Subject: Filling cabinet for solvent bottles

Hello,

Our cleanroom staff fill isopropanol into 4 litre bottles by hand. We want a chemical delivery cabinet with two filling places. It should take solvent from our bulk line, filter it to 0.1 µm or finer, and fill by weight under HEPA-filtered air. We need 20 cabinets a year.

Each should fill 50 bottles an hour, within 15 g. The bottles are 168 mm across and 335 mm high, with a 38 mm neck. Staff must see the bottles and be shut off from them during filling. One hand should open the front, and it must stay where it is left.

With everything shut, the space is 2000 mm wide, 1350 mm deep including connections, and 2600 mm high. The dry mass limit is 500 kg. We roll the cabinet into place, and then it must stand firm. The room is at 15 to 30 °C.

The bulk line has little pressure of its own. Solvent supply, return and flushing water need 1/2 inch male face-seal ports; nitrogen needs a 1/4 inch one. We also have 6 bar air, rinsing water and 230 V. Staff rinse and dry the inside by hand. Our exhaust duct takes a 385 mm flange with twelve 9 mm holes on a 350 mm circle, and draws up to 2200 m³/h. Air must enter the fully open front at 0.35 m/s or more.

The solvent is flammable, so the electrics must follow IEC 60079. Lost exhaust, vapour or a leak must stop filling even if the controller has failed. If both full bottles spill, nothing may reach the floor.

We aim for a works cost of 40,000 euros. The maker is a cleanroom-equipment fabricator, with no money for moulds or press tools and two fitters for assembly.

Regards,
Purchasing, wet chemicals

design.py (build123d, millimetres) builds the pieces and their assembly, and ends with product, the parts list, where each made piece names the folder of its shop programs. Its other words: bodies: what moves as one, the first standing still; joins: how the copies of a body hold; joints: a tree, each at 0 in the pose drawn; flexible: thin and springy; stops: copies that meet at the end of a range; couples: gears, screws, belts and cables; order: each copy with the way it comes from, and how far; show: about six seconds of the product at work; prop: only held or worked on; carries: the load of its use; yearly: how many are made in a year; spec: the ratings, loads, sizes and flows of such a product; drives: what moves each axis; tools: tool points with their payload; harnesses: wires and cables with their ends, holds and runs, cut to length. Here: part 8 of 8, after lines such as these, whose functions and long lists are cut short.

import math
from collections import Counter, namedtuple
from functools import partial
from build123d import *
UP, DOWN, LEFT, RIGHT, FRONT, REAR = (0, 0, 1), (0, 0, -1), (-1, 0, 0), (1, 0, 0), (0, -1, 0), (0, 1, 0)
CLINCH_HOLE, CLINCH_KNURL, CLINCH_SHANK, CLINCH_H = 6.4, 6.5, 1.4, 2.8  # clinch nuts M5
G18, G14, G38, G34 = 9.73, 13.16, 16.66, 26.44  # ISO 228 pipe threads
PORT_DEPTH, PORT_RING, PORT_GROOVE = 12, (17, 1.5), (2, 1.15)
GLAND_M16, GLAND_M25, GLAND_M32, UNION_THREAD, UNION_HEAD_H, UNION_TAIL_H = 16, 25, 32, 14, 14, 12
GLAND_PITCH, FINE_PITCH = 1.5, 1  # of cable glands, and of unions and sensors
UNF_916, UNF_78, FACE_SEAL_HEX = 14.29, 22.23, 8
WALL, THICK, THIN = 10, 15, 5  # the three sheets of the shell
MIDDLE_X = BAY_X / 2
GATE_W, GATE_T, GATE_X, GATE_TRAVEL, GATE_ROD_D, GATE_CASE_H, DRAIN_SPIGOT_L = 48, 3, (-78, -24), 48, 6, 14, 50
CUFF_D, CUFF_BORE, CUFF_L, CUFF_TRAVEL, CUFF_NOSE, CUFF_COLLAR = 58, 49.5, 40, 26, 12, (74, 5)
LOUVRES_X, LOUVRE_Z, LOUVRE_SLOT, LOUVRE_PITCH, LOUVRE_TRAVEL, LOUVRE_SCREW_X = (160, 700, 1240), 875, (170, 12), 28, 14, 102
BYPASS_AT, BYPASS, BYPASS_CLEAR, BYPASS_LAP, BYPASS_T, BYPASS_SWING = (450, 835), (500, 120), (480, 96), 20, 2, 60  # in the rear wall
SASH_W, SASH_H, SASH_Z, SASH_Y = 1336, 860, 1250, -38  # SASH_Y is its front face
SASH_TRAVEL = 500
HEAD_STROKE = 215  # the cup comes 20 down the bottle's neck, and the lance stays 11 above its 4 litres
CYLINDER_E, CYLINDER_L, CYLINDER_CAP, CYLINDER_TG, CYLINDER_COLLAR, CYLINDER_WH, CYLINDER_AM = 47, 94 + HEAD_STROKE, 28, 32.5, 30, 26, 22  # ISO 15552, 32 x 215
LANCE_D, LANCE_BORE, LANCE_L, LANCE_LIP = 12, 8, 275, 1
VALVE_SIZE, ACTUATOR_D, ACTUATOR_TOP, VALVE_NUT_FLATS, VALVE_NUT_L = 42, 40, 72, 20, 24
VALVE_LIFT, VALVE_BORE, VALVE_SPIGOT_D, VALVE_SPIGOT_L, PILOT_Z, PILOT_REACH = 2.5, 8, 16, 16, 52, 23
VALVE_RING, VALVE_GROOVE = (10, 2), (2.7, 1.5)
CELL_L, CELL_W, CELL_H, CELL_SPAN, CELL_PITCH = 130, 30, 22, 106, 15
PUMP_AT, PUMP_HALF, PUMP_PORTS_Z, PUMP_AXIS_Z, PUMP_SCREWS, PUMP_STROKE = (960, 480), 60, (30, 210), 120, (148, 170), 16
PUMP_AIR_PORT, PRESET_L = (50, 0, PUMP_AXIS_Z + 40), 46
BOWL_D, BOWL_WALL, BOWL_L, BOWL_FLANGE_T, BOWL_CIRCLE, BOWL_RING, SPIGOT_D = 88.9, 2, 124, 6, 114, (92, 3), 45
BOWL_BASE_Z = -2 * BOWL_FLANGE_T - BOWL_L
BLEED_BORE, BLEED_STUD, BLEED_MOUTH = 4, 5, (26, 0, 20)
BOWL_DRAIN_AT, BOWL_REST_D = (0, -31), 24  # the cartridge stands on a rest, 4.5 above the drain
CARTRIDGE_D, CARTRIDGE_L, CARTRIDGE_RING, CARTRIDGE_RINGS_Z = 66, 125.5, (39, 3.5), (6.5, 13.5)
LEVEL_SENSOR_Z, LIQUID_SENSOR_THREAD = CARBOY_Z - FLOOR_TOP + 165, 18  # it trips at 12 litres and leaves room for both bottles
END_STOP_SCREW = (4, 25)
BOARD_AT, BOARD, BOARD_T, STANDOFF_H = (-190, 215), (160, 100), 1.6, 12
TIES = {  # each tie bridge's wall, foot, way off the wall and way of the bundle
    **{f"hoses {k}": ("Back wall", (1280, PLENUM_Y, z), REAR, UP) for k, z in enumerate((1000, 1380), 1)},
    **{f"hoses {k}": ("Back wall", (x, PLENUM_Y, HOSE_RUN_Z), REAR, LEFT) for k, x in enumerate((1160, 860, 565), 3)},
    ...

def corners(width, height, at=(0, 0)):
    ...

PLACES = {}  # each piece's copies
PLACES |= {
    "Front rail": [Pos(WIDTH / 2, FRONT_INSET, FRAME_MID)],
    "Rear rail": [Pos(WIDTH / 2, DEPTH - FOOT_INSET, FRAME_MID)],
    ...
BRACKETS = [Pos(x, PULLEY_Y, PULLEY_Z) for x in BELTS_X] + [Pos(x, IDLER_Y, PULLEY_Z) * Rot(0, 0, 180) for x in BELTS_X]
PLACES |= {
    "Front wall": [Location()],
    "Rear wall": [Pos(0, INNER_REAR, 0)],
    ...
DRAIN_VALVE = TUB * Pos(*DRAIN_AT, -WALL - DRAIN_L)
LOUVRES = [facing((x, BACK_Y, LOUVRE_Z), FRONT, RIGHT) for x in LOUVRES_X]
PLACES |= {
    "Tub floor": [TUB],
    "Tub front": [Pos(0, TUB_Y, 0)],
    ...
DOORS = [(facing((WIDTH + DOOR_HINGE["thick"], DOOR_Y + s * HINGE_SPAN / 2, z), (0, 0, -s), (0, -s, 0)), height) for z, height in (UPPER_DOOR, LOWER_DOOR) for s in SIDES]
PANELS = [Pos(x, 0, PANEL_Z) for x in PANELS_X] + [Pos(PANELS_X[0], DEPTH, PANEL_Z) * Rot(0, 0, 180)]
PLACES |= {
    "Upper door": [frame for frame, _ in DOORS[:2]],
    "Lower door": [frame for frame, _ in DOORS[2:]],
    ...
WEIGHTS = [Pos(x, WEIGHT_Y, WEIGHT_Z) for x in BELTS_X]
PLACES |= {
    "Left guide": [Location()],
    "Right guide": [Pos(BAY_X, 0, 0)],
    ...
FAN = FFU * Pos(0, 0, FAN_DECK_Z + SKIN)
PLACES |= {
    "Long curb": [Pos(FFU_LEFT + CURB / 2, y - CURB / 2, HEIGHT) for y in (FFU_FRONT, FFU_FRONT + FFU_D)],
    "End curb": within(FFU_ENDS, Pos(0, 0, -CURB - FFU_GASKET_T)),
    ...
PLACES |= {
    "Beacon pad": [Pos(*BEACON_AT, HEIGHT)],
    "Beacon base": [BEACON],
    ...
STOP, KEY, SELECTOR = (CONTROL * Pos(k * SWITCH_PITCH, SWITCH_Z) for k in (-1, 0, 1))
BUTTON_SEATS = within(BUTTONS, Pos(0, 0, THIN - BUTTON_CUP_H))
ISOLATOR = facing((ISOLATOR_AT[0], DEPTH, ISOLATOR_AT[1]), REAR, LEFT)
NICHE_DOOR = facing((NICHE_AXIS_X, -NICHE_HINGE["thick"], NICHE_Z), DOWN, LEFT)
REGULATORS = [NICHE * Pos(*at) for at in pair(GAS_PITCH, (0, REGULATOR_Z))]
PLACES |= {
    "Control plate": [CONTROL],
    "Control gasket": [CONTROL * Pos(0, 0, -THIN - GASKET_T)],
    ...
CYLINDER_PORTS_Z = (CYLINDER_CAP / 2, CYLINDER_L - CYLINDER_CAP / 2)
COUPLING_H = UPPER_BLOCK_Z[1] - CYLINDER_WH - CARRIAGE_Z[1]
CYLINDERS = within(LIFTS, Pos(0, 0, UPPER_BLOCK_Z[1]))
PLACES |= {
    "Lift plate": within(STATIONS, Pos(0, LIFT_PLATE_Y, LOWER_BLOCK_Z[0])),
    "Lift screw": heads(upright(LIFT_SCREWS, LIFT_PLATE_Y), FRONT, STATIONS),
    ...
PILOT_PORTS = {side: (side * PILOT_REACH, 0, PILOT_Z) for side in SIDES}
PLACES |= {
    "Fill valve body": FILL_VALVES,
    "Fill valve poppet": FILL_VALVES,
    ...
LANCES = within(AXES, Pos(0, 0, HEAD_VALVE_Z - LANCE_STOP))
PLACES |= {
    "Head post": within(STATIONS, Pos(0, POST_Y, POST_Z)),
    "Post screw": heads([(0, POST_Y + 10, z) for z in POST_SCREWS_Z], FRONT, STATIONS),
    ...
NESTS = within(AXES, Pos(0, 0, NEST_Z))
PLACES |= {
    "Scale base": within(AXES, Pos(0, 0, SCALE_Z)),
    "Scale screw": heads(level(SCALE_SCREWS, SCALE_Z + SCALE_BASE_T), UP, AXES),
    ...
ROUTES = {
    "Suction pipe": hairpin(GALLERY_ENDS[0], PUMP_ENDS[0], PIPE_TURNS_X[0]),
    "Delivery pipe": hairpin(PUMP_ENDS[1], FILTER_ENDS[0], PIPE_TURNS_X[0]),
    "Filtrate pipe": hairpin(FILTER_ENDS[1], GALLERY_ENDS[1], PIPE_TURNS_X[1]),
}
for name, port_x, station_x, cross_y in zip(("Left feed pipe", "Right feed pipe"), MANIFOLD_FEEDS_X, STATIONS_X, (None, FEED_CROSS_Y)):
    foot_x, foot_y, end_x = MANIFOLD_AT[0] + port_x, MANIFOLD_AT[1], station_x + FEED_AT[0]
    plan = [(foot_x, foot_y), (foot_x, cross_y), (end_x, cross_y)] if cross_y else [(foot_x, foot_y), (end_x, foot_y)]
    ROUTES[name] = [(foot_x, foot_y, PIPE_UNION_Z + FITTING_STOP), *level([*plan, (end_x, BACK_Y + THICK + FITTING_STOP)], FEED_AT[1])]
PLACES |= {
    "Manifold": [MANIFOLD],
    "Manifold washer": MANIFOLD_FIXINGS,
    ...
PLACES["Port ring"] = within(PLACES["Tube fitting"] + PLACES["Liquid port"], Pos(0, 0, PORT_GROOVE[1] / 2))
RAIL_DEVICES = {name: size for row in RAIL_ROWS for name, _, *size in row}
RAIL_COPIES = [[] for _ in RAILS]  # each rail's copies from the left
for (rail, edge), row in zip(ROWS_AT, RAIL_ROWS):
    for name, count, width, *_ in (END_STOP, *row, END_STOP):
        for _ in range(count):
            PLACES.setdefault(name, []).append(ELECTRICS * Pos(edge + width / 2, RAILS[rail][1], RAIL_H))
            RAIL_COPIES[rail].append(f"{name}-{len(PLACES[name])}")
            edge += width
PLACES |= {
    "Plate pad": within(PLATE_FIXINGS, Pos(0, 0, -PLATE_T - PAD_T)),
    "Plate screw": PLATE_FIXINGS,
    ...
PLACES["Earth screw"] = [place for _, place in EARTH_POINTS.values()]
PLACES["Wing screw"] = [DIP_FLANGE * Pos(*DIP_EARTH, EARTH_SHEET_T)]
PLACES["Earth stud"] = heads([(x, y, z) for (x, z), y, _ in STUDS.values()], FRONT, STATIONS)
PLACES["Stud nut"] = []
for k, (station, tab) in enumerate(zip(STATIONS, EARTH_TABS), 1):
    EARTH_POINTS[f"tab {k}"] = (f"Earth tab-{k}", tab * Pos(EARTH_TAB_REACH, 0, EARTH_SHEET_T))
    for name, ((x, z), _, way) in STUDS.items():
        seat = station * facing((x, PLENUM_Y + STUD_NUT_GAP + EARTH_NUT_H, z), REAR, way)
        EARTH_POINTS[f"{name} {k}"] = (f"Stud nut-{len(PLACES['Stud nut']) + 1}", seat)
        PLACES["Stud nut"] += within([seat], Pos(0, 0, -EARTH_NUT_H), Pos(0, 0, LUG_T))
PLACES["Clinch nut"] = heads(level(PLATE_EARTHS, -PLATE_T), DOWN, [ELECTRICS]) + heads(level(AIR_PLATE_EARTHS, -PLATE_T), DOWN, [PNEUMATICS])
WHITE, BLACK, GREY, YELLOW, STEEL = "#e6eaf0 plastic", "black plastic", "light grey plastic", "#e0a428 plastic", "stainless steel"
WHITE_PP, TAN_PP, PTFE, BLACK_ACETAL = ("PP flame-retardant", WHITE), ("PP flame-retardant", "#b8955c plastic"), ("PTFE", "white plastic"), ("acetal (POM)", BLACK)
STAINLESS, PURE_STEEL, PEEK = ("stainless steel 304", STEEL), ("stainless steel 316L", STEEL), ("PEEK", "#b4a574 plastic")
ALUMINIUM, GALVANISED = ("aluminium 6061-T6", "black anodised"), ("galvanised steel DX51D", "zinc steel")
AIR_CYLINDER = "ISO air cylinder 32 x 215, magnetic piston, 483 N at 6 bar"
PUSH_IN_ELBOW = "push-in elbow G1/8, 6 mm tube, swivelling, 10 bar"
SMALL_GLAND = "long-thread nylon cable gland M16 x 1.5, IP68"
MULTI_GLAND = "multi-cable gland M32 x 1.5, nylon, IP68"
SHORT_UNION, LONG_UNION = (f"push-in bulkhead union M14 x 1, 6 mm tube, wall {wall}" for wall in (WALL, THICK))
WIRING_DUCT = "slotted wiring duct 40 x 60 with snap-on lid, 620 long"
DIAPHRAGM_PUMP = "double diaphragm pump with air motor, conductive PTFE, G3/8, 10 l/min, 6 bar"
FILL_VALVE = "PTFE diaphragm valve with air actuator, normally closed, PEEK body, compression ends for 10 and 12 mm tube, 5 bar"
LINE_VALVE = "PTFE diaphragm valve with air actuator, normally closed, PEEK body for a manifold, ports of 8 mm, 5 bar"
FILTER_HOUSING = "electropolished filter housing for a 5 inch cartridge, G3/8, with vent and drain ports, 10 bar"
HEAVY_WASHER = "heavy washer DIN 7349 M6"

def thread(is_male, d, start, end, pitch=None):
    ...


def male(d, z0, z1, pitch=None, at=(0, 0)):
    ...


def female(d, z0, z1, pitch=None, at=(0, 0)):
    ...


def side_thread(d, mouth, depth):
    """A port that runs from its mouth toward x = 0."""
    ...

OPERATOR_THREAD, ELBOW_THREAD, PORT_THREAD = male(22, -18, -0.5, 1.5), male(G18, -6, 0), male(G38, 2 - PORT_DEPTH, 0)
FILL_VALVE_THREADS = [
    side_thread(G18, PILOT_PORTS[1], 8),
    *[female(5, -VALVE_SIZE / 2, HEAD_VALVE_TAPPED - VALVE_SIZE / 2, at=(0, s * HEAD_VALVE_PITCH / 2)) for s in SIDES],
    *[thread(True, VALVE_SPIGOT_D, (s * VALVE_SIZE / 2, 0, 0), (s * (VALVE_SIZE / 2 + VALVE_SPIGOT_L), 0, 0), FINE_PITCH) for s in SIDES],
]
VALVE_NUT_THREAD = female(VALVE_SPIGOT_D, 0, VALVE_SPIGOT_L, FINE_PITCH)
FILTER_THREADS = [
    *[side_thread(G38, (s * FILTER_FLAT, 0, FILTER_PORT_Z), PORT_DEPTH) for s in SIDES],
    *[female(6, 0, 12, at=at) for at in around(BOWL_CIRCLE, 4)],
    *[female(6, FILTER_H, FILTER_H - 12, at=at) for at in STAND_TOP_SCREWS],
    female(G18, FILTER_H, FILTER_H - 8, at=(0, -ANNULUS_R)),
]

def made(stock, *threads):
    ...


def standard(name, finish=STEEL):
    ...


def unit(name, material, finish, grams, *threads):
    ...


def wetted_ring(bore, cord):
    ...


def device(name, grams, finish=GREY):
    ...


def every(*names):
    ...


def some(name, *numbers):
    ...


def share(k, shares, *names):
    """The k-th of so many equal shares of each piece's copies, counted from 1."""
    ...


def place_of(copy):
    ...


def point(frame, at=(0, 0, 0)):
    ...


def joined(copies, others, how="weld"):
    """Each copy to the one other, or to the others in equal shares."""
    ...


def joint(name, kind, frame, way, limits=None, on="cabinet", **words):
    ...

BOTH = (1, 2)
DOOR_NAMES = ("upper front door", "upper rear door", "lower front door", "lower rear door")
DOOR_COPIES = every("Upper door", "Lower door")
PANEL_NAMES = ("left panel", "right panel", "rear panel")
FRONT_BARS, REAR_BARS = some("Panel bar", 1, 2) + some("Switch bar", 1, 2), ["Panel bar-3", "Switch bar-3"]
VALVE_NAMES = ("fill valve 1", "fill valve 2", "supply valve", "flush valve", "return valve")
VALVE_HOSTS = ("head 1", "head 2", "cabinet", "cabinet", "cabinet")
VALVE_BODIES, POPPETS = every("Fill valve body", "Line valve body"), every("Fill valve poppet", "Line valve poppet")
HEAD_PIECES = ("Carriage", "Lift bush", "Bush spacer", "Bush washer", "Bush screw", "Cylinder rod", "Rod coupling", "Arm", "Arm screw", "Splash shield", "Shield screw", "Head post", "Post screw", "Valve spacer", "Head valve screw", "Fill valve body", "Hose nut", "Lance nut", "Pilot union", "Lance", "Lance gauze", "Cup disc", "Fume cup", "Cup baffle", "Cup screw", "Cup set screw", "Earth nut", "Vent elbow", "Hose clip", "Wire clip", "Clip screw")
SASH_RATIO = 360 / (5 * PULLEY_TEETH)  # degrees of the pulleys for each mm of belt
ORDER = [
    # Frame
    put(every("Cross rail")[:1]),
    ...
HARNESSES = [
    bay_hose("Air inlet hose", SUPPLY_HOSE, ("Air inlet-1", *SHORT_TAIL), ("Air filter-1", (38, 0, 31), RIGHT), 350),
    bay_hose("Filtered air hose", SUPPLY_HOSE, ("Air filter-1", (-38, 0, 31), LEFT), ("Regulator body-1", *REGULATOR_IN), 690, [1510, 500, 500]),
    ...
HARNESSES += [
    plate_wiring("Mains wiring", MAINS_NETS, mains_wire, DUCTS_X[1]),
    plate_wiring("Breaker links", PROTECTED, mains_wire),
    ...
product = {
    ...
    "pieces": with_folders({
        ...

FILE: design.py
        "Cylinder body": unit(AIR_CYLINDER, "aluminium", "anodised aluminium", 750, *[female(6, 0, 16, at=at) for at in corners(CYLINDER_TG, CYLINDER_TG)], *[thread(False, G18, (CYLINDER_E / 2, 0, z), (CYLINDER_E / 2 - 10, 0, z)) for z in CYLINDER_PORTS_Z]),
        "Cylinder rod": unit(AIR_CYLINDER, "stainless steel 304", "chrome", 290, male(10, -CYLINDER_WH - CYLINDER_AM, -CYLINDER_WH, 1.25)),
        "Cylinder screw": standard("ISO4762 M6x50"),
        "Flow control": unit("one-way flow control elbow G1/8, 6 mm tube", "PBT-GF30", BLACK, 20, ELBOW_THREAD),
        "Holding valve": unit("pilot-operated check valve with one-way flow control G1/8, swivelling, 6 mm tube, 4 mm pilot", "PBT-GF30", BLACK, 35, ELBOW_THREAD),
        "Reed switch": unit("cylinder reed switch with slot clip, 24 V", "PA6", BLACK, 8),
        "Rod coupling": unit("self-aligning rod coupling M10 x 1.25", *STAINLESS, 110, male(10, -16, 0), female(10, COUPLING_H - CYLINDER_AM - 1, COUPLING_H, 1.25)),
        "Arm": made(WHITE_PP),
        "Arm screw": standard("ISO4762 M8x55"),
        "Column front": made(WHITE_PP),
        "Column side": made(WHITE_PP),
        "Column end": made(WHITE_PP),
        "Column flange": made(WHITE_PP),
        "Column screw": standard("ISO7045 M5x25"),
        "Fill valve body": unit(FILL_VALVE, *PEEK, 165, *FILL_VALVE_THREADS),
        "Fill valve poppet": unit(FILL_VALVE, *PTFE, 7),
        "Hose nut": unit(FILL_VALVE, "PFA", WHITE, 8, VALVE_NUT_THREAD),
        "Lance nut": unit(FILL_VALVE, "PFA", WHITE, 8, VALVE_NUT_THREAD),
        "Pilot union": unit("straight push-in fitting G1/8, 6 mm tube, 10 bar", "PP", WHITE, 3, ELBOW_THREAD),
        "Line valve body": unit(LINE_VALVE, *PEEK, 235, side_thread(G18, PILOT_PORTS[-1], 8)),
        "Line valve poppet": unit(LINE_VALVE, *PTFE, 7),
        "Valve ring": wetted_ring(*VALVE_RING),
        "Valve screw": standard("ISO4762 M5x50"),
        "Pilot elbow": unit(PUSH_IN_ELBOW, "PBT-GF30", BLACK, 12, ELBOW_THREAD),
        "Head post": made(WHITE_PP),
        "Post screw": standard("ISO4762 M8x50"),
        "Valve spacer": made(WHITE_PP),
        "Head valve screw": standard("ISO4762 M5x80"),
        "Lance": made((PURE_STEEL[0], "#1a1c22 paint")),
        "Lance gauze": unit("anti-drip gauze insert 9 x 6 for a filling nozzle", *PURE_STEEL, 1.5),
        "Cup disc": made(("PP ESD", BLACK)),
        "Fume cup": made(TAN_PP),
        "Cup baffle": made(TAN_PP),
        "Cup screw": standard("ISO10642 M5x20"),
        "Cup set screw": standard("ISO4026 M5x25"),
        "Earth nut": standard("ISO4032 M5"),
        "Vent elbow": unit(PUSH_IN_ELBOW, "PBT-GF30", BLACK, 12, ELBOW_THREAD),
        "Hose clip": unit("nylon P-clip for a 6 mm hose, M4 screw", "PA6", BLACK, 1),
        "Wire clip": unit("nylon P-clip for a 3 mm wire, M4 screw", "PA6", BLACK, 1),
        "Clip screw": standard("ISO7045 M4x10"),
        "Earth tab": made(STAINLESS),
        "Feed union": unit("bulkhead compression union G3/4, 1/2 inch tube to 10 mm hose", *PURE_STEEL, 210, male(G34, -THICK, 0)),
        "Pilot tee": unit("push-in bulkhead tee M14 x 1, swivelling, 6 mm tube, wall 15", "PP", WHITE, 10, male(UNION_THREAD, -THICK, 0, FINE_PITCH)),
        "Vent ejector": unit("bulkhead air ejector M14 x 1, swivelling, nozzle 0.7, draws 16 l/min, 6 mm tube", "PP", WHITE, 14, male(UNION_THREAD, -THICK, 0, FINE_PITCH)),
        "Scale base": made(STAINLESS),
        "Scale screw": standard("ISO4762 M6x20"),
        "Load cell": unit("intrinsically safe platform load cell 30 kg, 130 x 30 x 22, potted", "aluminium", "anodised aluminium", 190, *[female(6, 0, CELL_H, at=at) for at in corners(CELL_PITCH, CELL_SPAN, (0, CELL_SPAN / 2))]),
        "Cell screw": standard("ISO10642 M6x25"),
        "Scale stem": made(STAINLESS),
        "Scale pan": made(STAINLESS),
        "Pan screw": standard("ISO10642 M6x45"),
        "Nest floor": made(WHITE_PP),
        "Left nest side": made(WHITE_PP),
        "Right nest side": made(WHITE_PP),
        "Nest back": made(WHITE_PP),
        "Nest yoke": made(WHITE_PP),
        "Nest screw": standard("ISO10642 M5x20"),
        "Bottle": unit("chemical bottle 4 litre", "HDPE", WHITE, 260) | {"prop": True},
        "Sample bottle": unit("sample bottle 750 ml", "HDPE", WHITE, 70) | {"prop": True},
        "Manifold": made(PURE_STEEL),
        "Manifold washer": unit(HEAVY_WASHER, *STAINLESS, 5),
        "Manifold screw": standard("ISO4762 M6x25"),
        "Liquid port": unit("face seal 1/2 male connector, G3/8", *PURE_STEEL, 110, PORT_THREAD, male(UNF_78, 20, 34.2, 1.814)),
        "Liquid cap": unit("face seal 1/2 cap with captive gasket", *PURE_STEEL, 65, female(UNF_78, -14.2, -2, 1.814)),
        "Tube fitting": unit("compression fitting G3/8, 1/2 inch tube", *PURE_STEEL, 85, PORT_THREAD),
        "Port ring": wetted_ring(*PORT_RING),
        "Plinth": made(WHITE_PP),
        "Pump body": unit(DIAPHRAGM_PUMP, "PTFE", WHITE, 5200, *[thread(False, G38, (-PUMP_HALF, 0, z), (PORT_DEPTH - PUMP_HALF, 0, z)) for z in PUMP_PORTS_Z], thread(False, G18, PUMP_AIR_PORT, tuple(Vector(PUMP_AIR_PORT) - (10, 0, 0)))),
        "Pump shuttle": unit(DIAPHRAGM_PUMP, "PTFE", WHITE, 200),
        "Pump regulator": unit("in-line air pressure regulator G1/8, preset to 3 bar, tamper-proof", "brass", "nickel", 55, ELBOW_THREAD, female(G18, PRESET_L - 8, PRESET_L)),
        "Trickle valve": unit("air shuttle valve G1/8, two push-in inlets for 6 mm tube, one with a needle throttle", "PBT-GF30", BLACK, 30, ELBOW_THREAD),
        "Pump screw": standard("ISO4762 M6x25"),
        "Filter head": unit(FILTER_HOUSING, *PURE_STEEL, 4700, *FILTER_THREADS),
        "Bowl ring": wetted_ring(*BOWL_RING),
        "Filter bowl": unit(FILTER_HOUSING, *PURE_STEEL, 1210, female(G18, BOWL_BASE_Z, BOWL_BASE_Z + BOWL_FLANGE_T, at=BOWL_DRAIN_AT)),
        "Bleed valve": unit("angle needle valve G1/8 with captive PTFE seal, swivelling outlet for 6 mm tube, 10 bar", *PURE_STEEL, 60, male(G18, -BLEED_STUD, 0)),
        "Bowl screw": standard("ISO4762 M6x16"),
        "Cartridge": unit("pleated PTFE filter cartridge 5 inch, 0.05 um, plug-in spigot with two seals", "PTFE", WHITE, 380),
        "Cartridge ring": wetted_ring(*CARTRIDGE_RING),
        "Filter stand": made(STAINLESS),
        "Stand foot": made(STAINLESS),
        "Stand top": made(STAINLESS),
        "Filter screw": standard("ISO4762 M6x16"),
        "Stand screw": standard("ISO4762 M6x25"),
        "Suction pipe": made(PURE_STEEL),
        "Delivery pipe": made(PURE_STEEL),
        "Filtrate pipe": made(PURE_STEEL),
        "Left feed pipe": made(PURE_STEEL),
        "Right feed pipe": made(PURE_STEEL),
        "Riser pipe": made(PURE_STEEL),
        "Pipe union": unit("straight compression union, 1/2 inch tube", *PURE_STEEL, 110),
        "Pipe stay": made(WHITE_PP),
        "Stay keeper": made(STAINLESS),
        "Keeper screw": standard("ISO4762 M5x25"),
        "Earth bar": made(STAINLESS),
        "Tapped earth bar": made(STAINLESS),
        "Earth bar screw": standard("ISO4762 M5x30"),
        "Carboy runner": made(WHITE_PP),
        "Carboy shelf": made(WHITE_PP),
        "Carboy": unit("waste carboy 20 litre", "PP", "#dcdcd2 plastic", 950),
        "Dip flange": made(STAINLESS),
        "Dip tube": made(STAINLESS),
        "Wing screw": unit("wing screw DIN 316 M5 x 8, stainless", *STAINLESS, 7, male(5, -8, 0)),
        "Drain cuff": unit("EPDM rubber sleeve with collar for a 50 pipe, 58 x 40", "rubber EPDM", "black rubber", 42),
        "Sensor post": made(WHITE_PP),
        "Sump pan": made(WHITE_PP),
        "Sump bar": made(WHITE_PP),
        "Liquid sensor": unit("intrinsically safe capacitive liquid sensor M18, two-wire, 8 V", "PBT-GF30", "orange plastic", 45, male(LIQUID_SENSOR_THREAD, -20, 0, FINE_PITCH)),
        "Plate pad": made(WHITE_PP),
        "Plate screw": standard("ISO7045 M6x20"),
        "Electric plate": made(GALVANISED),
        "Clinch nut": unit("self-clinching nut M5 for 2 mm sheet, hardened stainless", "stainless steel 420", STEEL, 1.1, female(5, -CLINCH_SHANK, CLINCH_H)),
        "Long rail": unit("top-hat rail 35 x 7.5, 600 long", *GALVANISED, 200),
        "Short rail": unit("top-hat rail 35 x 7.5, 360 long", *GALVANISED, 120),
        "Duct": unit(WIRING_DUCT, "PVC", GREY, 190),
        "Upright duct": unit(WIRING_DUCT, "PVC", GREY, 180),
        "Duct lid": unit(WIRING_DUCT, "PVC", GREY, 60),
        "Rail screw": standard("ISO7045 M4x6"),
        "Duct screw": standard("ISO7045 M4x6"),
        "Earth leakage breaker": device("residual-current circuit breaker 2-pole C10 30 mA 230 V", 200),
        "Circuit breaker": device("circuit breaker 2-pole C4 400 V", 136),
        "Speed controller": device("rail phase-angle speed controller, 230 V 1.5 A, set by screwdriver, 52.5 wide", 150),
        "Contactor": device("rail contactor with mirror contact, 9 A, 24 V DC coil with suppressor diode, 45 wide", 280),
        "Power supply": device("switch-mode power supply for top-hat rail, 230 V to 24 V, 5 A", 600, "aluminium"),
        "Safety relay": device("two-channel emergency stop relay, 24 V, 3 NO", 190, "yellow plastic"),
        "Controller": device("PLC CPU, 14 in, 10 relay outputs in two groups, 110 wide, 24 V", 420, "dark grey plastic"),
        "Signal module": device("PLC output module, 16 short-circuit-proof outputs of 0.5 A, 70 wide, 24 V", 310, "dark grey plastic"),
        "Weighing module": device("PLC weighing module, 2 load cells, 70 wide, 24 V", 290, "dark grey plastic"),
        "Distributor": device("bridged distribution terminal block for top-hat rail, 20 ways, 2.5 mm2, 24 A", 85, "orange plastic"),
        "Cell barrier": device("zener barrier for a load cell, 4 channels, with screen and earth terminals", 110, "blue plastic"),
        "Switch barrier": device("isolating barrier for intrinsically safe sensors, 2 channels, 24 V", 110, "blue plastic"),
        "Trip barrier": device("isolating switch amplifier for intrinsically safe contacts and sensors, 2 channels with relay outputs of 2 A, SIL 2, 24 V", 120, "blue plastic"),
        "Earth terminal": device("rail earth terminal 2.5 mm2", 12, "green plastic"),
        "Terminal block": device("block of 10 feed-through screw terminals for top-hat rail, 2.5 mm2", 75),
        "End stop": unit("rail end stop clamp", "PA6-GF30 V0", GREY, 9, female(END_STOP_SCREW[0], 0, RAIL_DEVICES["End stop"][2])),
        "End stop screw": standard("ISO4026 M4x25"),
        "Standoff": unit("hexagon standoff M3 x 12, male and female", "brass", "nickel", 2, male(3, -6, 0), female(3, STANDOFF_H - 7, STANDOFF_H)),
        "Interface board": made(("FR4", "green plastic")),
        "Board screw": standard("ISO7045 M3x6"),
        "Air plate": made(GALVANISED),
        "Valve island": unit("explosion-protected solenoid valve island, encapsulated coils and moulded lead, Ex mb IIB T4, 10 stations, two with a pressure regulator on one port, 24 V 1 W each, 6 mm tube", "aluminium", "light grey paint", 1650),
        "Air filter": unit("compressed air filter G1/4, 0.3 um, with bracket", "aluminium", "light grey paint", 260),
        "Draught switch": unit("differential pressure switch 20 to 200 Pa, one gold contact for an intrinsically safe circuit, 8 V", "PA6", GREY, 150),
        "Air unit screw": standard("ISO7045 M4x8"),
        "Tie bridge": made(WHITE_PP),
        "Well gland": unit("hose gland M32 x 1.5, insert for 5 hoses of 6", "PA6", GREY, 35, male(GLAND_M32, -WALL, 0, GLAND_PITCH)),
        "Plenum gland": unit("hose gland M32 x 1.5, insert for 7 hoses of 6 and 2 of 4", "PA6", GREY, 35, male(GLAND_M32, -WALL, 0, GLAND_PITCH)),
        "Draught tap": unit(SHORT_UNION, "PP", WHITE, 7, male(UNION_THREAD, -WALL, 0, FINE_PITCH)),
        "Room tap": unit(SHORT_UNION, "PP", WHITE, 7, male(UNION_THREAD, -WALL, 0, FINE_PITCH)),
        "Waste union": unit("stainless bulkhead compression union M14 x 1, 6 mm tube", *PURE_STEEL, 40, male(UNION_THREAD, -WALL, 0, FINE_PITCH)),
        "Gun union": unit(LONG_UNION, "PP", WHITE, 8, male(UNION_THREAD, -THICK, 0, FINE_PITCH)),
        "Water inlet": unit(SHORT_UNION, "PP", WHITE, 7, male(UNION_THREAD, -WALL, 0, FINE_PITCH)),
        "Air inlet": unit("push-in bulkhead union M14 x 1, 8 mm tube", "brass", "nickel", 25, male(UNION_THREAD, -WALL, 0, FINE_PITCH)),
        "Nitrogen port": unit("face seal 1/4 male bulkhead connector G1/4, push-in end for 6 mm tube", *PURE_STEEL, 40, male(G14, -WALL, 0), male(UNF_916, 8, 18.9, 1.411)),
        "Nitrogen cap": unit("face seal 1/4 cap with captive gasket", *PURE_STEEL, 35, female(UNF_916, -12.7, -2, 1.411)),
        "Mains inlet": unit("explosion-protected panel mains inlet IEC 60309, 2P+E, 16 A 230 V, covered terminals, IP66", "PA6 V0", "blue plastic", 110),
        "Mains inlet screw": standard("ISO7045 M4x16"),
        "Purge nozzle": unit("bulkhead throttle silencer M14 x 1, 6 mm tube, 120 l/min at 6 bar", "brass", "nickel", 35, male(UNION_THREAD, -WALL, 0, FINE_PITCH)),
        "Purge controller": unit("explosion-protected purge controller with pressure sensor, purge timer, 2-pole relay 12 A, outlet valve and gasket, 230 V 3 W", "PBT-GF30", BLACK, 1400),
        "Purge screw": standard("ISO7045 M5x12"),
        "Vapour detector": unit("flameproof solvent vapour sensor M25, its relay contact of 1 A opens at 20% of the lower explosive limit, 24 V 2 W", "stainless steel 316", STEEL, 480, male(GLAND_M25, -WALL, 0, GLAND_PITCH)),
        "Cable gland": unit(SMALL_GLAND, "PA6", WHITE, 9, male(GLAND_M16, -WALL, 0, GLAND_PITCH)),
        "Bay gland": unit(MULTI_GLAND, "PA6", GREY, 35, male(GLAND_M32, -WALL, 0, GLAND_PITCH)),
        "Shelf gland": unit(f"{MULTI_GLAND}, insert for 6 cables", "PA6", GREY, 35, male(GLAND_M32, -WALL, 0, GLAND_PITCH)),
        "Twin gland": unit(f"{SMALL_GLAND}, insert for 2 wires", "PA6", WHITE, 9, male(GLAND_M16, -WALL, 0, GLAND_PITCH)),
        "Earth gland": unit(f"{SMALL_GLAND}, reducing seal", "PA6", WHITE, 9, male(GLAND_M16, -WALL, 0, GLAND_PITCH)),
        "Earth screw": standard("ISO7045 M5x6"),
        "Earth stud": standard("ISO7045 M5x40"),
        "Stud nut": standard("ISO4032 M5"),
    }),

    "bodies": {
        "cabinet": ["Front rail-1"],
        "sash": every("Sash plate", "Rim rail", "Rim stile", "Pane", "Pane screw") + share(1, 2, "Belt clamp", "Clamp screw"),
        "cross shaft": every("Cross shaft", "Drive axle", "Cross pin") + share(1, 2, "Pulley", "Pulley set screw"),
        **{f"idler {k}": [f"Idler axle-{k}", f"Pulley-{k + 2}", f"Pulley set screw-{k + 2}"] for k in BOTH},
        **{f"weight {k}": [f"Counterweight-{k}", *share(k + 2, 4, "Belt clamp", "Clamp screw")] for k in BOTH},
        **{f"head {k}": share(k, 2, *HEAD_PIECES) for k in BOTH},
        **{name: [poppet] for name, poppet in zip(VALVE_NAMES, POPPETS)},
        "pump": ["Pump shuttle-1"],
        "fan": ["Fan wheel-1"],
        "drain cuff": ["Drain cuff-1"],
        "drain valve": ["Drain valve gate-1"],
        "bypass flap": ["Bypass flap-1"],
        **{name: [DOOR_COPIES[k - 1], *share(k, 4, "Door pull", "Door leaf", "Door leaf screw"), *share(k, 7, "Strike", "Strike screw")] for k, name in enumerate(DOOR_NAMES, 1)},
        **{name: share(k, 3, "Access panel", "Round pull") + share(k + 4, 7, "Strike", "Strike screw") for k, name in enumerate(PANEL_NAMES, 1)},
        "niche door": every("Niche door", "Niche knob", "Niche knob screw", "Niche door leaf", "Niche door screw"),
        **{f"louvre {k}": [f"Louvre-{k}"] for k in (1, 2, 3)},
        "stop button": ["Stop button head-1"],
        "key": ["Key-1"],
        "selector": ["Selector grip-1"],
        "isolator": ["Isolator grip-1"],
        **{f"start button {k}": [f"Start button head-{k}"] for k in BOTH},
        **{f"regulator {k}": [f"Regulator knob-{k}"] for k in BOTH},
    },
    "joins": [
        # TIG welds
        *joined(every("Cross rail"), "Front rail-1"),
        *joined(every("Cross rail"), "Rear rail-1"),
        *joined(every("Corner plate"), 2 * ["Front rail-1", "Rear rail-1"]),
        *joined(every("Foot boss"), every("Corner plate")),
        *joined(["Stand foot-1", "Stand top-1"], "Filter stand-1"),
        ["Dip flange-1", "Dip tube-1", "weld"],
        # Hot-gas welds
        *joined(every("Front wall", "Rear wall", "Left wall", "Right wall", "Partition", "Tub rib", "Plinth", "Sensor post", "Carboy runner", "Sump pan", "Sump bar"), "Floor-1"),
        *joined(every("Carboy runner"), "Carboy shelf-1"),
        *joined(every("Left wall", "Right wall", "Partition", "Bay shelf", "Sill", "Niche rail", "Niche stile", "Sash stop", "Threshold", "Lintel", "Seam strip") + FRONT_BARS, "Front wall-1"),
        *joined(every("Left wall", "Right wall", "Partition", "Bay shelf", "Tub floor", "Tube shelf", "Pipe stay") + REAR_BARS, "Rear wall-1"),
        *joined(every("Front wall", "Rear wall", "Left wall", "Right wall", "Partition", "Back wall", "Wall rib", "Long curb", "End curb", "Exhaust collar", "Weight tube"), "Roof-1"),
        *joined(every("Door bar", "Seat rail", "Seat stile", "Bay shelf", "Corner strip"), "Right wall-1"),
        *joined(every("Seat rail", "Seat stile"), "Cover seat-1"),
        *joined(every("Cover bar"), "Bay cover-1"),
        *joined(every("Plate pad", "Bay shelf", "Holster", "Tub floor", "Back wall", "Tub front", "Sill"), "Partition-1"),
        *joined(every("Tub floor", "Back wall", "Tub front", "Sill"), "Left wall-1"),
        *joined(every("Tub rib", "Drain pipe", "Pipe sleeve", "Well vent", "Back wall", "Wall rib", "Tub front"), "Tub floor-1"),
        *joined(every("Bearer", "Sill"), "Tub front-1"),
        *joined(every("Bearer", "Wall rib"), "Back wall-1"),
        *joined(every("Tie bridge"), [f"{wall}-1" for wall, *_ in TIES.values()]),
        *joined(some("Bearer", 2, 3, 4, 5), every("Scale bridge")),
        *joined(every("Weight tube"), every("Tube shelf")),
        ["Exhaust flange-1", "Exhaust collar-1", "weld"],
        ["Drain valve body-1", "Drain pipe-1", "weld"],
        *joined(every("Rim rail", "Rim stile"), "Sash plate-1"),
        *joined(every("Niche rail", "Niche stile"), "Niche back-1"),
        *joined(every("Button cup"), every("Button plate")),
        *joined(every("Cup baffle"), every("Fume cup")),
        *joined(every("Column side"), every("Column front")),
        *joined(every("Column end"), every("Column front")),
        *joined(every("Column flange"), every("Column side")),
        *[seam for side in ("Left nest side", "Right nest side") for other in ("Nest floor", "Nest back", "Nest yoke") for seam in joined(every(side), every(other))],
        *joined(every("Nest back"), every("Nest floor")),
        # Others
        *joined(every("Door pull"), DOOR_COPIES, "snap"),
        *joined(every("Round pull"), every("Access panel"), "snap"),
        *joined(every("Axle bush"), every("Pulley bracket"), "press"),
        *joined(every("Lance gauze"), every("Lance"), "press"),
        *joined(every("Clinch nut"), 3 * ["Electric plate-1"] + 4 * ["Air plate-1"], "press"),
        *joined(every("Cross pin"), every("Drive axle"), "press"),
        *joined(every("Cross pin"), "Cross shaft-1", "press"),
        *joined(every("Gauge pointer"), every("Gauge face"), "press"),
        *joined(some("Tube fitting", 1, 5, 6, 7, 8, 2), every("Suction pipe", "Delivery pipe", "Filtrate pipe"), "crimp"),  # swaged ferrules
        *joined(["Tube fitting-3", "Pipe union-1", "Tube fitting-4", "Pipe union-2"], every("Riser pipe"), "crimp"),
        *joined(["Pipe union-1", "Feed union-1", "Pipe union-2", "Feed union-2"], every("Left feed pipe", "Right feed pipe"), "crimp"),
        *joined(every("Lance nut"), every("Lance"), "crimp"),
        *joined(every("Reed switch"), every("Cylinder body"), "clamp"),
        *joined(every("Riser pipe"), "Earth bar-1", "clamp"),
        *joined(every("Left feed pipe", "Right feed pipe"), "Stay keeper-1", "clamp"),
        *[[copy, rail, "clamp"] for rail, row in zip(every("Short rail", "Long rail"), RAIL_COPIES) for copy in row if copy in every("End stop")],
        *[[f"Deck-{k}", bearer, "rests"] for k, bearers in zip(BOTH, ((1, 2, 3, 6), (4, 5, 7, 8))) for bearer in some("Bearer", *bearers)],
        *joined(["Key switch body-1", "Spare key-1"], "Key ring-1", "linked"),
        *joined(every("Hand gun"), "Holster-1", "rests"),
        ["Carboy-1", "Carboy shelf-1", "rests"],
        ["Dip flange-1", "Carboy-1", "rests"],
        ["Bottle-1", "Nest floor-2", "rests"],
        ["Bottle-1", "Nest yoke-2", "snap"],
        *[["Sample bottle-1", deck, "rests"] for deck in every("Deck")],
    ],
    "joints": [
        joint("sash", "slide", Pos(MIDDLE_X, SASH_Y, SASH_Z), UP, [0, SASH_TRAVEL]),
        joint("cross shaft", "hinge", BRACKETS[0], LEFT),
        *[joint(f"idler {k}", "hinge", BRACKETS[k + 1], RIGHT) for k in BOTH],
        *[joint(f"weight {k}", "slide", WEIGHTS[k - 1], DOWN, [0, SASH_TRAVEL]) for k in BOTH],
        *[joint(f"head {k}", "slide", CYLINDERS[k - 1], DOWN, [0, HEAD_STROKE]) for k in BOTH],
        *[joint(name, "slide", place_of(body), UP, [0, VALVE_LIFT], host) for name, body, host in zip(VALVE_NAMES, VALVE_BODIES, VALVE_HOSTS)],
        joint("pump", "slide", PLACES["Pump shuttle"][0], REAR, [-PUMP_STROKE / 2, PUMP_STROKE / 2]),
        joint("fan", "hinge", FAN, UP),
        joint("drain cuff", "slide", PLACES["Drain cuff"][0], UP, [0, CUFF_TRAVEL], holds_by=["Drain cuff-1", "Drain valve body-1"]),
        joint("drain valve", "slide", DRAIN_VALVE, RIGHT, [0, GATE_TRAVEL]),
        joint("bypass flap", "hinge", PLACES["Bypass flap"][0], RIGHT, [0, BYPASS_SWING], holds_by="load"),
        *[joint(name, "hinge", DOORS[k - 1][0], DOWN, [0, 180], holds_by=[f"Catch-{2 * k}", f"Strike-{2 * k}"]) for k, name in enumerate(DOOR_NAMES, 1)],
        *[joint(name, "slide", frame, FRONT, [0, 150], loose=True) for name, frame in zip(PANEL_NAMES, PANELS)],
        joint("niche door", "hinge", NICHE_DOOR, DOWN, [0, 180], holds_by=["Niche wall leaf-1", "Niche door leaf-1"]),
        *[joint(f"louvre {k}", "slide", frame, REAR, [0, LOUVRE_TRAVEL], holds_by=[f"Louvre screw-{2 * k}", f"Louvre-{k}"]) for k, frame in enumerate(LOUVRES, 1)],
        joint("stop button", "slide", STOP, DOWN, [0, 5]),
        joint("key", "hinge", KEY, DOWN, [0, 90]),
        joint("selector", "hinge", SELECTOR, UP, [0, 90]),
        joint("isolator", "hinge", ISOLATOR, DOWN, [0, 90]),
        *[joint(f"start button {k}", "slide", BUTTON_SEATS[k - 1], DOWN, [0, 4]) for k in BOTH],
        *[joint(f"regulator {k}", "hinge", REGULATORS[k - 1], DOWN) for k in BOTH],
    ],
    "stops": [
        {"joint": "sash", "at": 0, "between": ["Sash plate-1", "Sash bumper-1"]},
        {"joint": "sash", "at": SASH_TRAVEL, "between": ["Belt clamp-1", "Sash stop-1"]},
        {"joint": "drain cuff", "at": 0, "between": ["Drain cuff-1", "Dip flange-1"]},
        {"joint": "drain cuff", "at": CUFF_TRAVEL, "between": ["Drain cuff-1", "Drain valve body-1"]},
        *[{"joint": "drain valve", "at": at, "between": ["Drain valve gate-1", "Drain valve body-1"]} for at in (0, GATE_TRAVEL)],
        *[{"joint": f"head {k}", "at": HEAD_STROKE, "between": [f"Cylinder rod-{k}", f"Cylinder body-{k}"]} for k in BOTH],
        *[{"joint": name, "at": at, "between": between} for name, *between in zip(VALVE_NAMES, POPPETS, VALVE_BODIES) for at in (0, VALVE_LIFT)],
    ],
    "couples": [
        {"follows": "cross shaft", "drive": "sash", "ratio": SASH_RATIO, "between": ["Pulley-1", "Belt clamp-1"], "belt": "Sash belt-1"},
        *[{"follows": f"idler {k}", "drive": "sash", "ratio": SASH_RATIO, "between": [f"Pulley-{k + 2}", f"Belt clamp-{k}"], "belt": f"Sash belt-{k}"} for k in BOTH],
        *[{"follows": f"weight {k}", "drive": f"idler {k}", "ratio": 1 / SASH_RATIO, "between": [f"Belt clamp-{k + 2}", f"Pulley-{k + 2}"], "belt": f"Sash belt-{k}"} for k in BOTH],
    ],
    "drives": [
        *[{"joint": f"head {k}", "by": [f"Cylinder body-{k}", f"Cylinder rod-{k}"], "rated": 290, "peak": 415, "speed": 100, "brake": True} for k in BOTH],
        *[{"joint": name, "by": by, "rated": 340, "peak": 480, "speed": 25, "brake": False} for name, *by in zip(VALVE_NAMES, VALVE_BODIES, POPPETS)],  # a 32 piston at 6 bar
        {"joint": "pump", "by": ["Pump body-1", "Pump shuttle-1"], "rated": 1050, "peak": 1500, "speed": 32, "brake": False},
        {"joint": "fan", "by": ["Fan motor-1", "Fan wheel-1"], "rated": 0.8, "peak": 1.2, "speed": 7800, "brake": False},
    ],
    "tools": [{"on": f"Lance-{k}", "at": point(PLACES["Lance"][k - 1], (0, 0, -LANCE_L)), "payload_kg": 0.3} for k in BOTH] + [{"on": f"Nest floor-{k}", "at": point(NESTS[k - 1]), "payload_kg": 6} for k in BOTH],
    "carries": [{"on": [f"Nest floor-{k}"], "newtons": 60} for k in BOTH],
    # Supplies: 230 V 10 A from the site, through the rear inlet, the isolator, the purge controller and the earth leakage breaker; 24 V 5 A from the rail
    # supply behind a C4 breaker; air at 6 bar through the rear union, the filter and its regulator; nitrogen at 2 bar through its regulator.
    # Purge: the controller lets both poles into the sealed bay after five changes of its air (17 minutes), and cuts them under 25 Pa, as when its cover is unscrewed.
    # Fan, 230 V 0.7 A: second C4 breaker, second contactor and the speed controller, which sets the downflow; fan cable 3 x 1.5.
    # That contactor's coil is fed through the vapour and draught contacts, a controller relay and the stop button in series: no exhaust, no fan.
    # Beacon, 0.2 A: three drivers of the interface board; beacon cable 4 x 0.75.
    # Lamp, 1.4 A: the board's 2 A fuse and the selector; 2 x 1. Touch panel, 0.4 A: the board's 1 A fuse; 2 x 0.75 and the bus cable to the controller.
    # Valve island (lifts, five valves, pump, trickle, dump), 0.5 A: signal module, fed through the first contactor; 13 x 0.25.
    # Sash switch and stop button: in series in both channels of the safety relay, which drops that contactor and the valves' feed.
    # The controller resets the relay through the contactor's mirror contact.
    # Trips: the safety relay draws its own supply through the contacts for vapour, draught, leak, full carboy and access panels, so each of them drops it
    # without the controller, which only reads them. Draught switch (40 Pa), liquid sensors and the three panel switches work theirs through the trip barriers.
    # Key switch, vapour and draught contacts and the fan contactor's mirror contact: controller inputs by way of the interface board.
    # Reed switches and start buttons: barriers, then controller inputs. Load cells: barriers, which earth the screens, then the weighing module.
    # Vapour detector, 0.1 A: the board's 1.5 A sensor supply, which its contact passes on to the other trips; 3 x 0.5.
    # Air: the island feeds lifts and valves at 6 bar, the pump through its own regulator at 3 bar, and the purge of the electrics' bay.
    # Each fill valve's pilot line also works an ejector, which draws 16 l/min from the fume cup while the bottle gives off 8.
    # The dump valve also feeds the release lines of the lifts' holding valves: when it drops, each head stays where it is.
    # Earth: from the rail to the supply, the fan, the cell barriers and both mounting plates; from the air plate to the frame, the filter with pump and pipes,
    # and the feed pipes; from the filter's stand to the carboy's dip tube; from the electric plate to each lift, and from there to its lance and its scale.
    "harnesses": HARNESSES,
    "order": ORDER,
    "show": [
        {"move": {"key": 90, "sash": SASH_TRAVEL}, "seconds": 1},
        {"move": {"sash": 0, "start button 2": 4, "fan": 90}, "seconds": 1},
        {"move": {"start button 2": 0, "head 1": HEAD_STROKE, "head 2": HEAD_STROKE, "fan": 330}, "seconds": 2},
        {"move": {"supply valve": VALVE_LIFT, "fill valve 2": VALVE_LIFT, "pump": PUMP_STROKE / 2, "fan": 390}, "seconds": 0.4},
        {"move": {"supply valve": 0, "fill valve 2": 0, "pump": -PUMP_STROKE / 2, "fan": 450}, "seconds": 0.5},
        {"move": {"head 1": 0, "head 2": 0, "fan": 720}, "seconds": 2},
    ],
    "spec": {
        "size": [1814, 1221, 2339],
        "grams": 404000,
        "volts": 230,
        "watts": 400,
        "bar": 3,
        "range_c": [15, 30],
        "meets": ["isopropanol", "deionised water"],
        "wetted": every("Liquid port", "Manifold", "Line valve body", "Line valve poppet", "Valve ring", "Port ring", "Tube fitting", *ROUTES, "Riser pipe", "Pipe union", "Pump body", "Filter head", "Filter bowl", "Bleed valve", "Bowl ring", "Cartridge", "Cartridge ring", "Feed union", "Fill valve body", "Fill valve poppet", "Hose nut", "Lance", "Lance gauze"),
        "loads": [{"in": "Filter bowl-1", "bar": 3}, {"joint": "head 1", "newtons": 483}],
        "flows": [
            {"of": "isopropanol", "bar": 3, "in": point(PLACES["Liquid port"][0], (0, 0, 30)), "out": point(PLACES["Tube fitting"][4]), "open": {"supply valve": VALVE_LIFT}, "shut": {"supply valve": 0}, "bore": 2},
            *[
                {"of": "isopropanol", "bar": 3, "in": point(nut, (0, 0, VALVE_NUT_L - 4)), "out": point(lance, (0, 0, 4 - LANCE_L)), "open": {valve: VALVE_LIFT}, "shut": {valve: 0}, "bore": 2}
                for valve, nut, lance in zip(VALVE_NAMES, PLACES["Hose nut"], LANCES)
            ],
        ],
        "mates": [["Fan hood-1", "FFU"], *[[port, "face seal 1/2 male"] for port in every("Liquid port")], ["Nitrogen port-1", "face seal 1/4 male"]],
    },
}
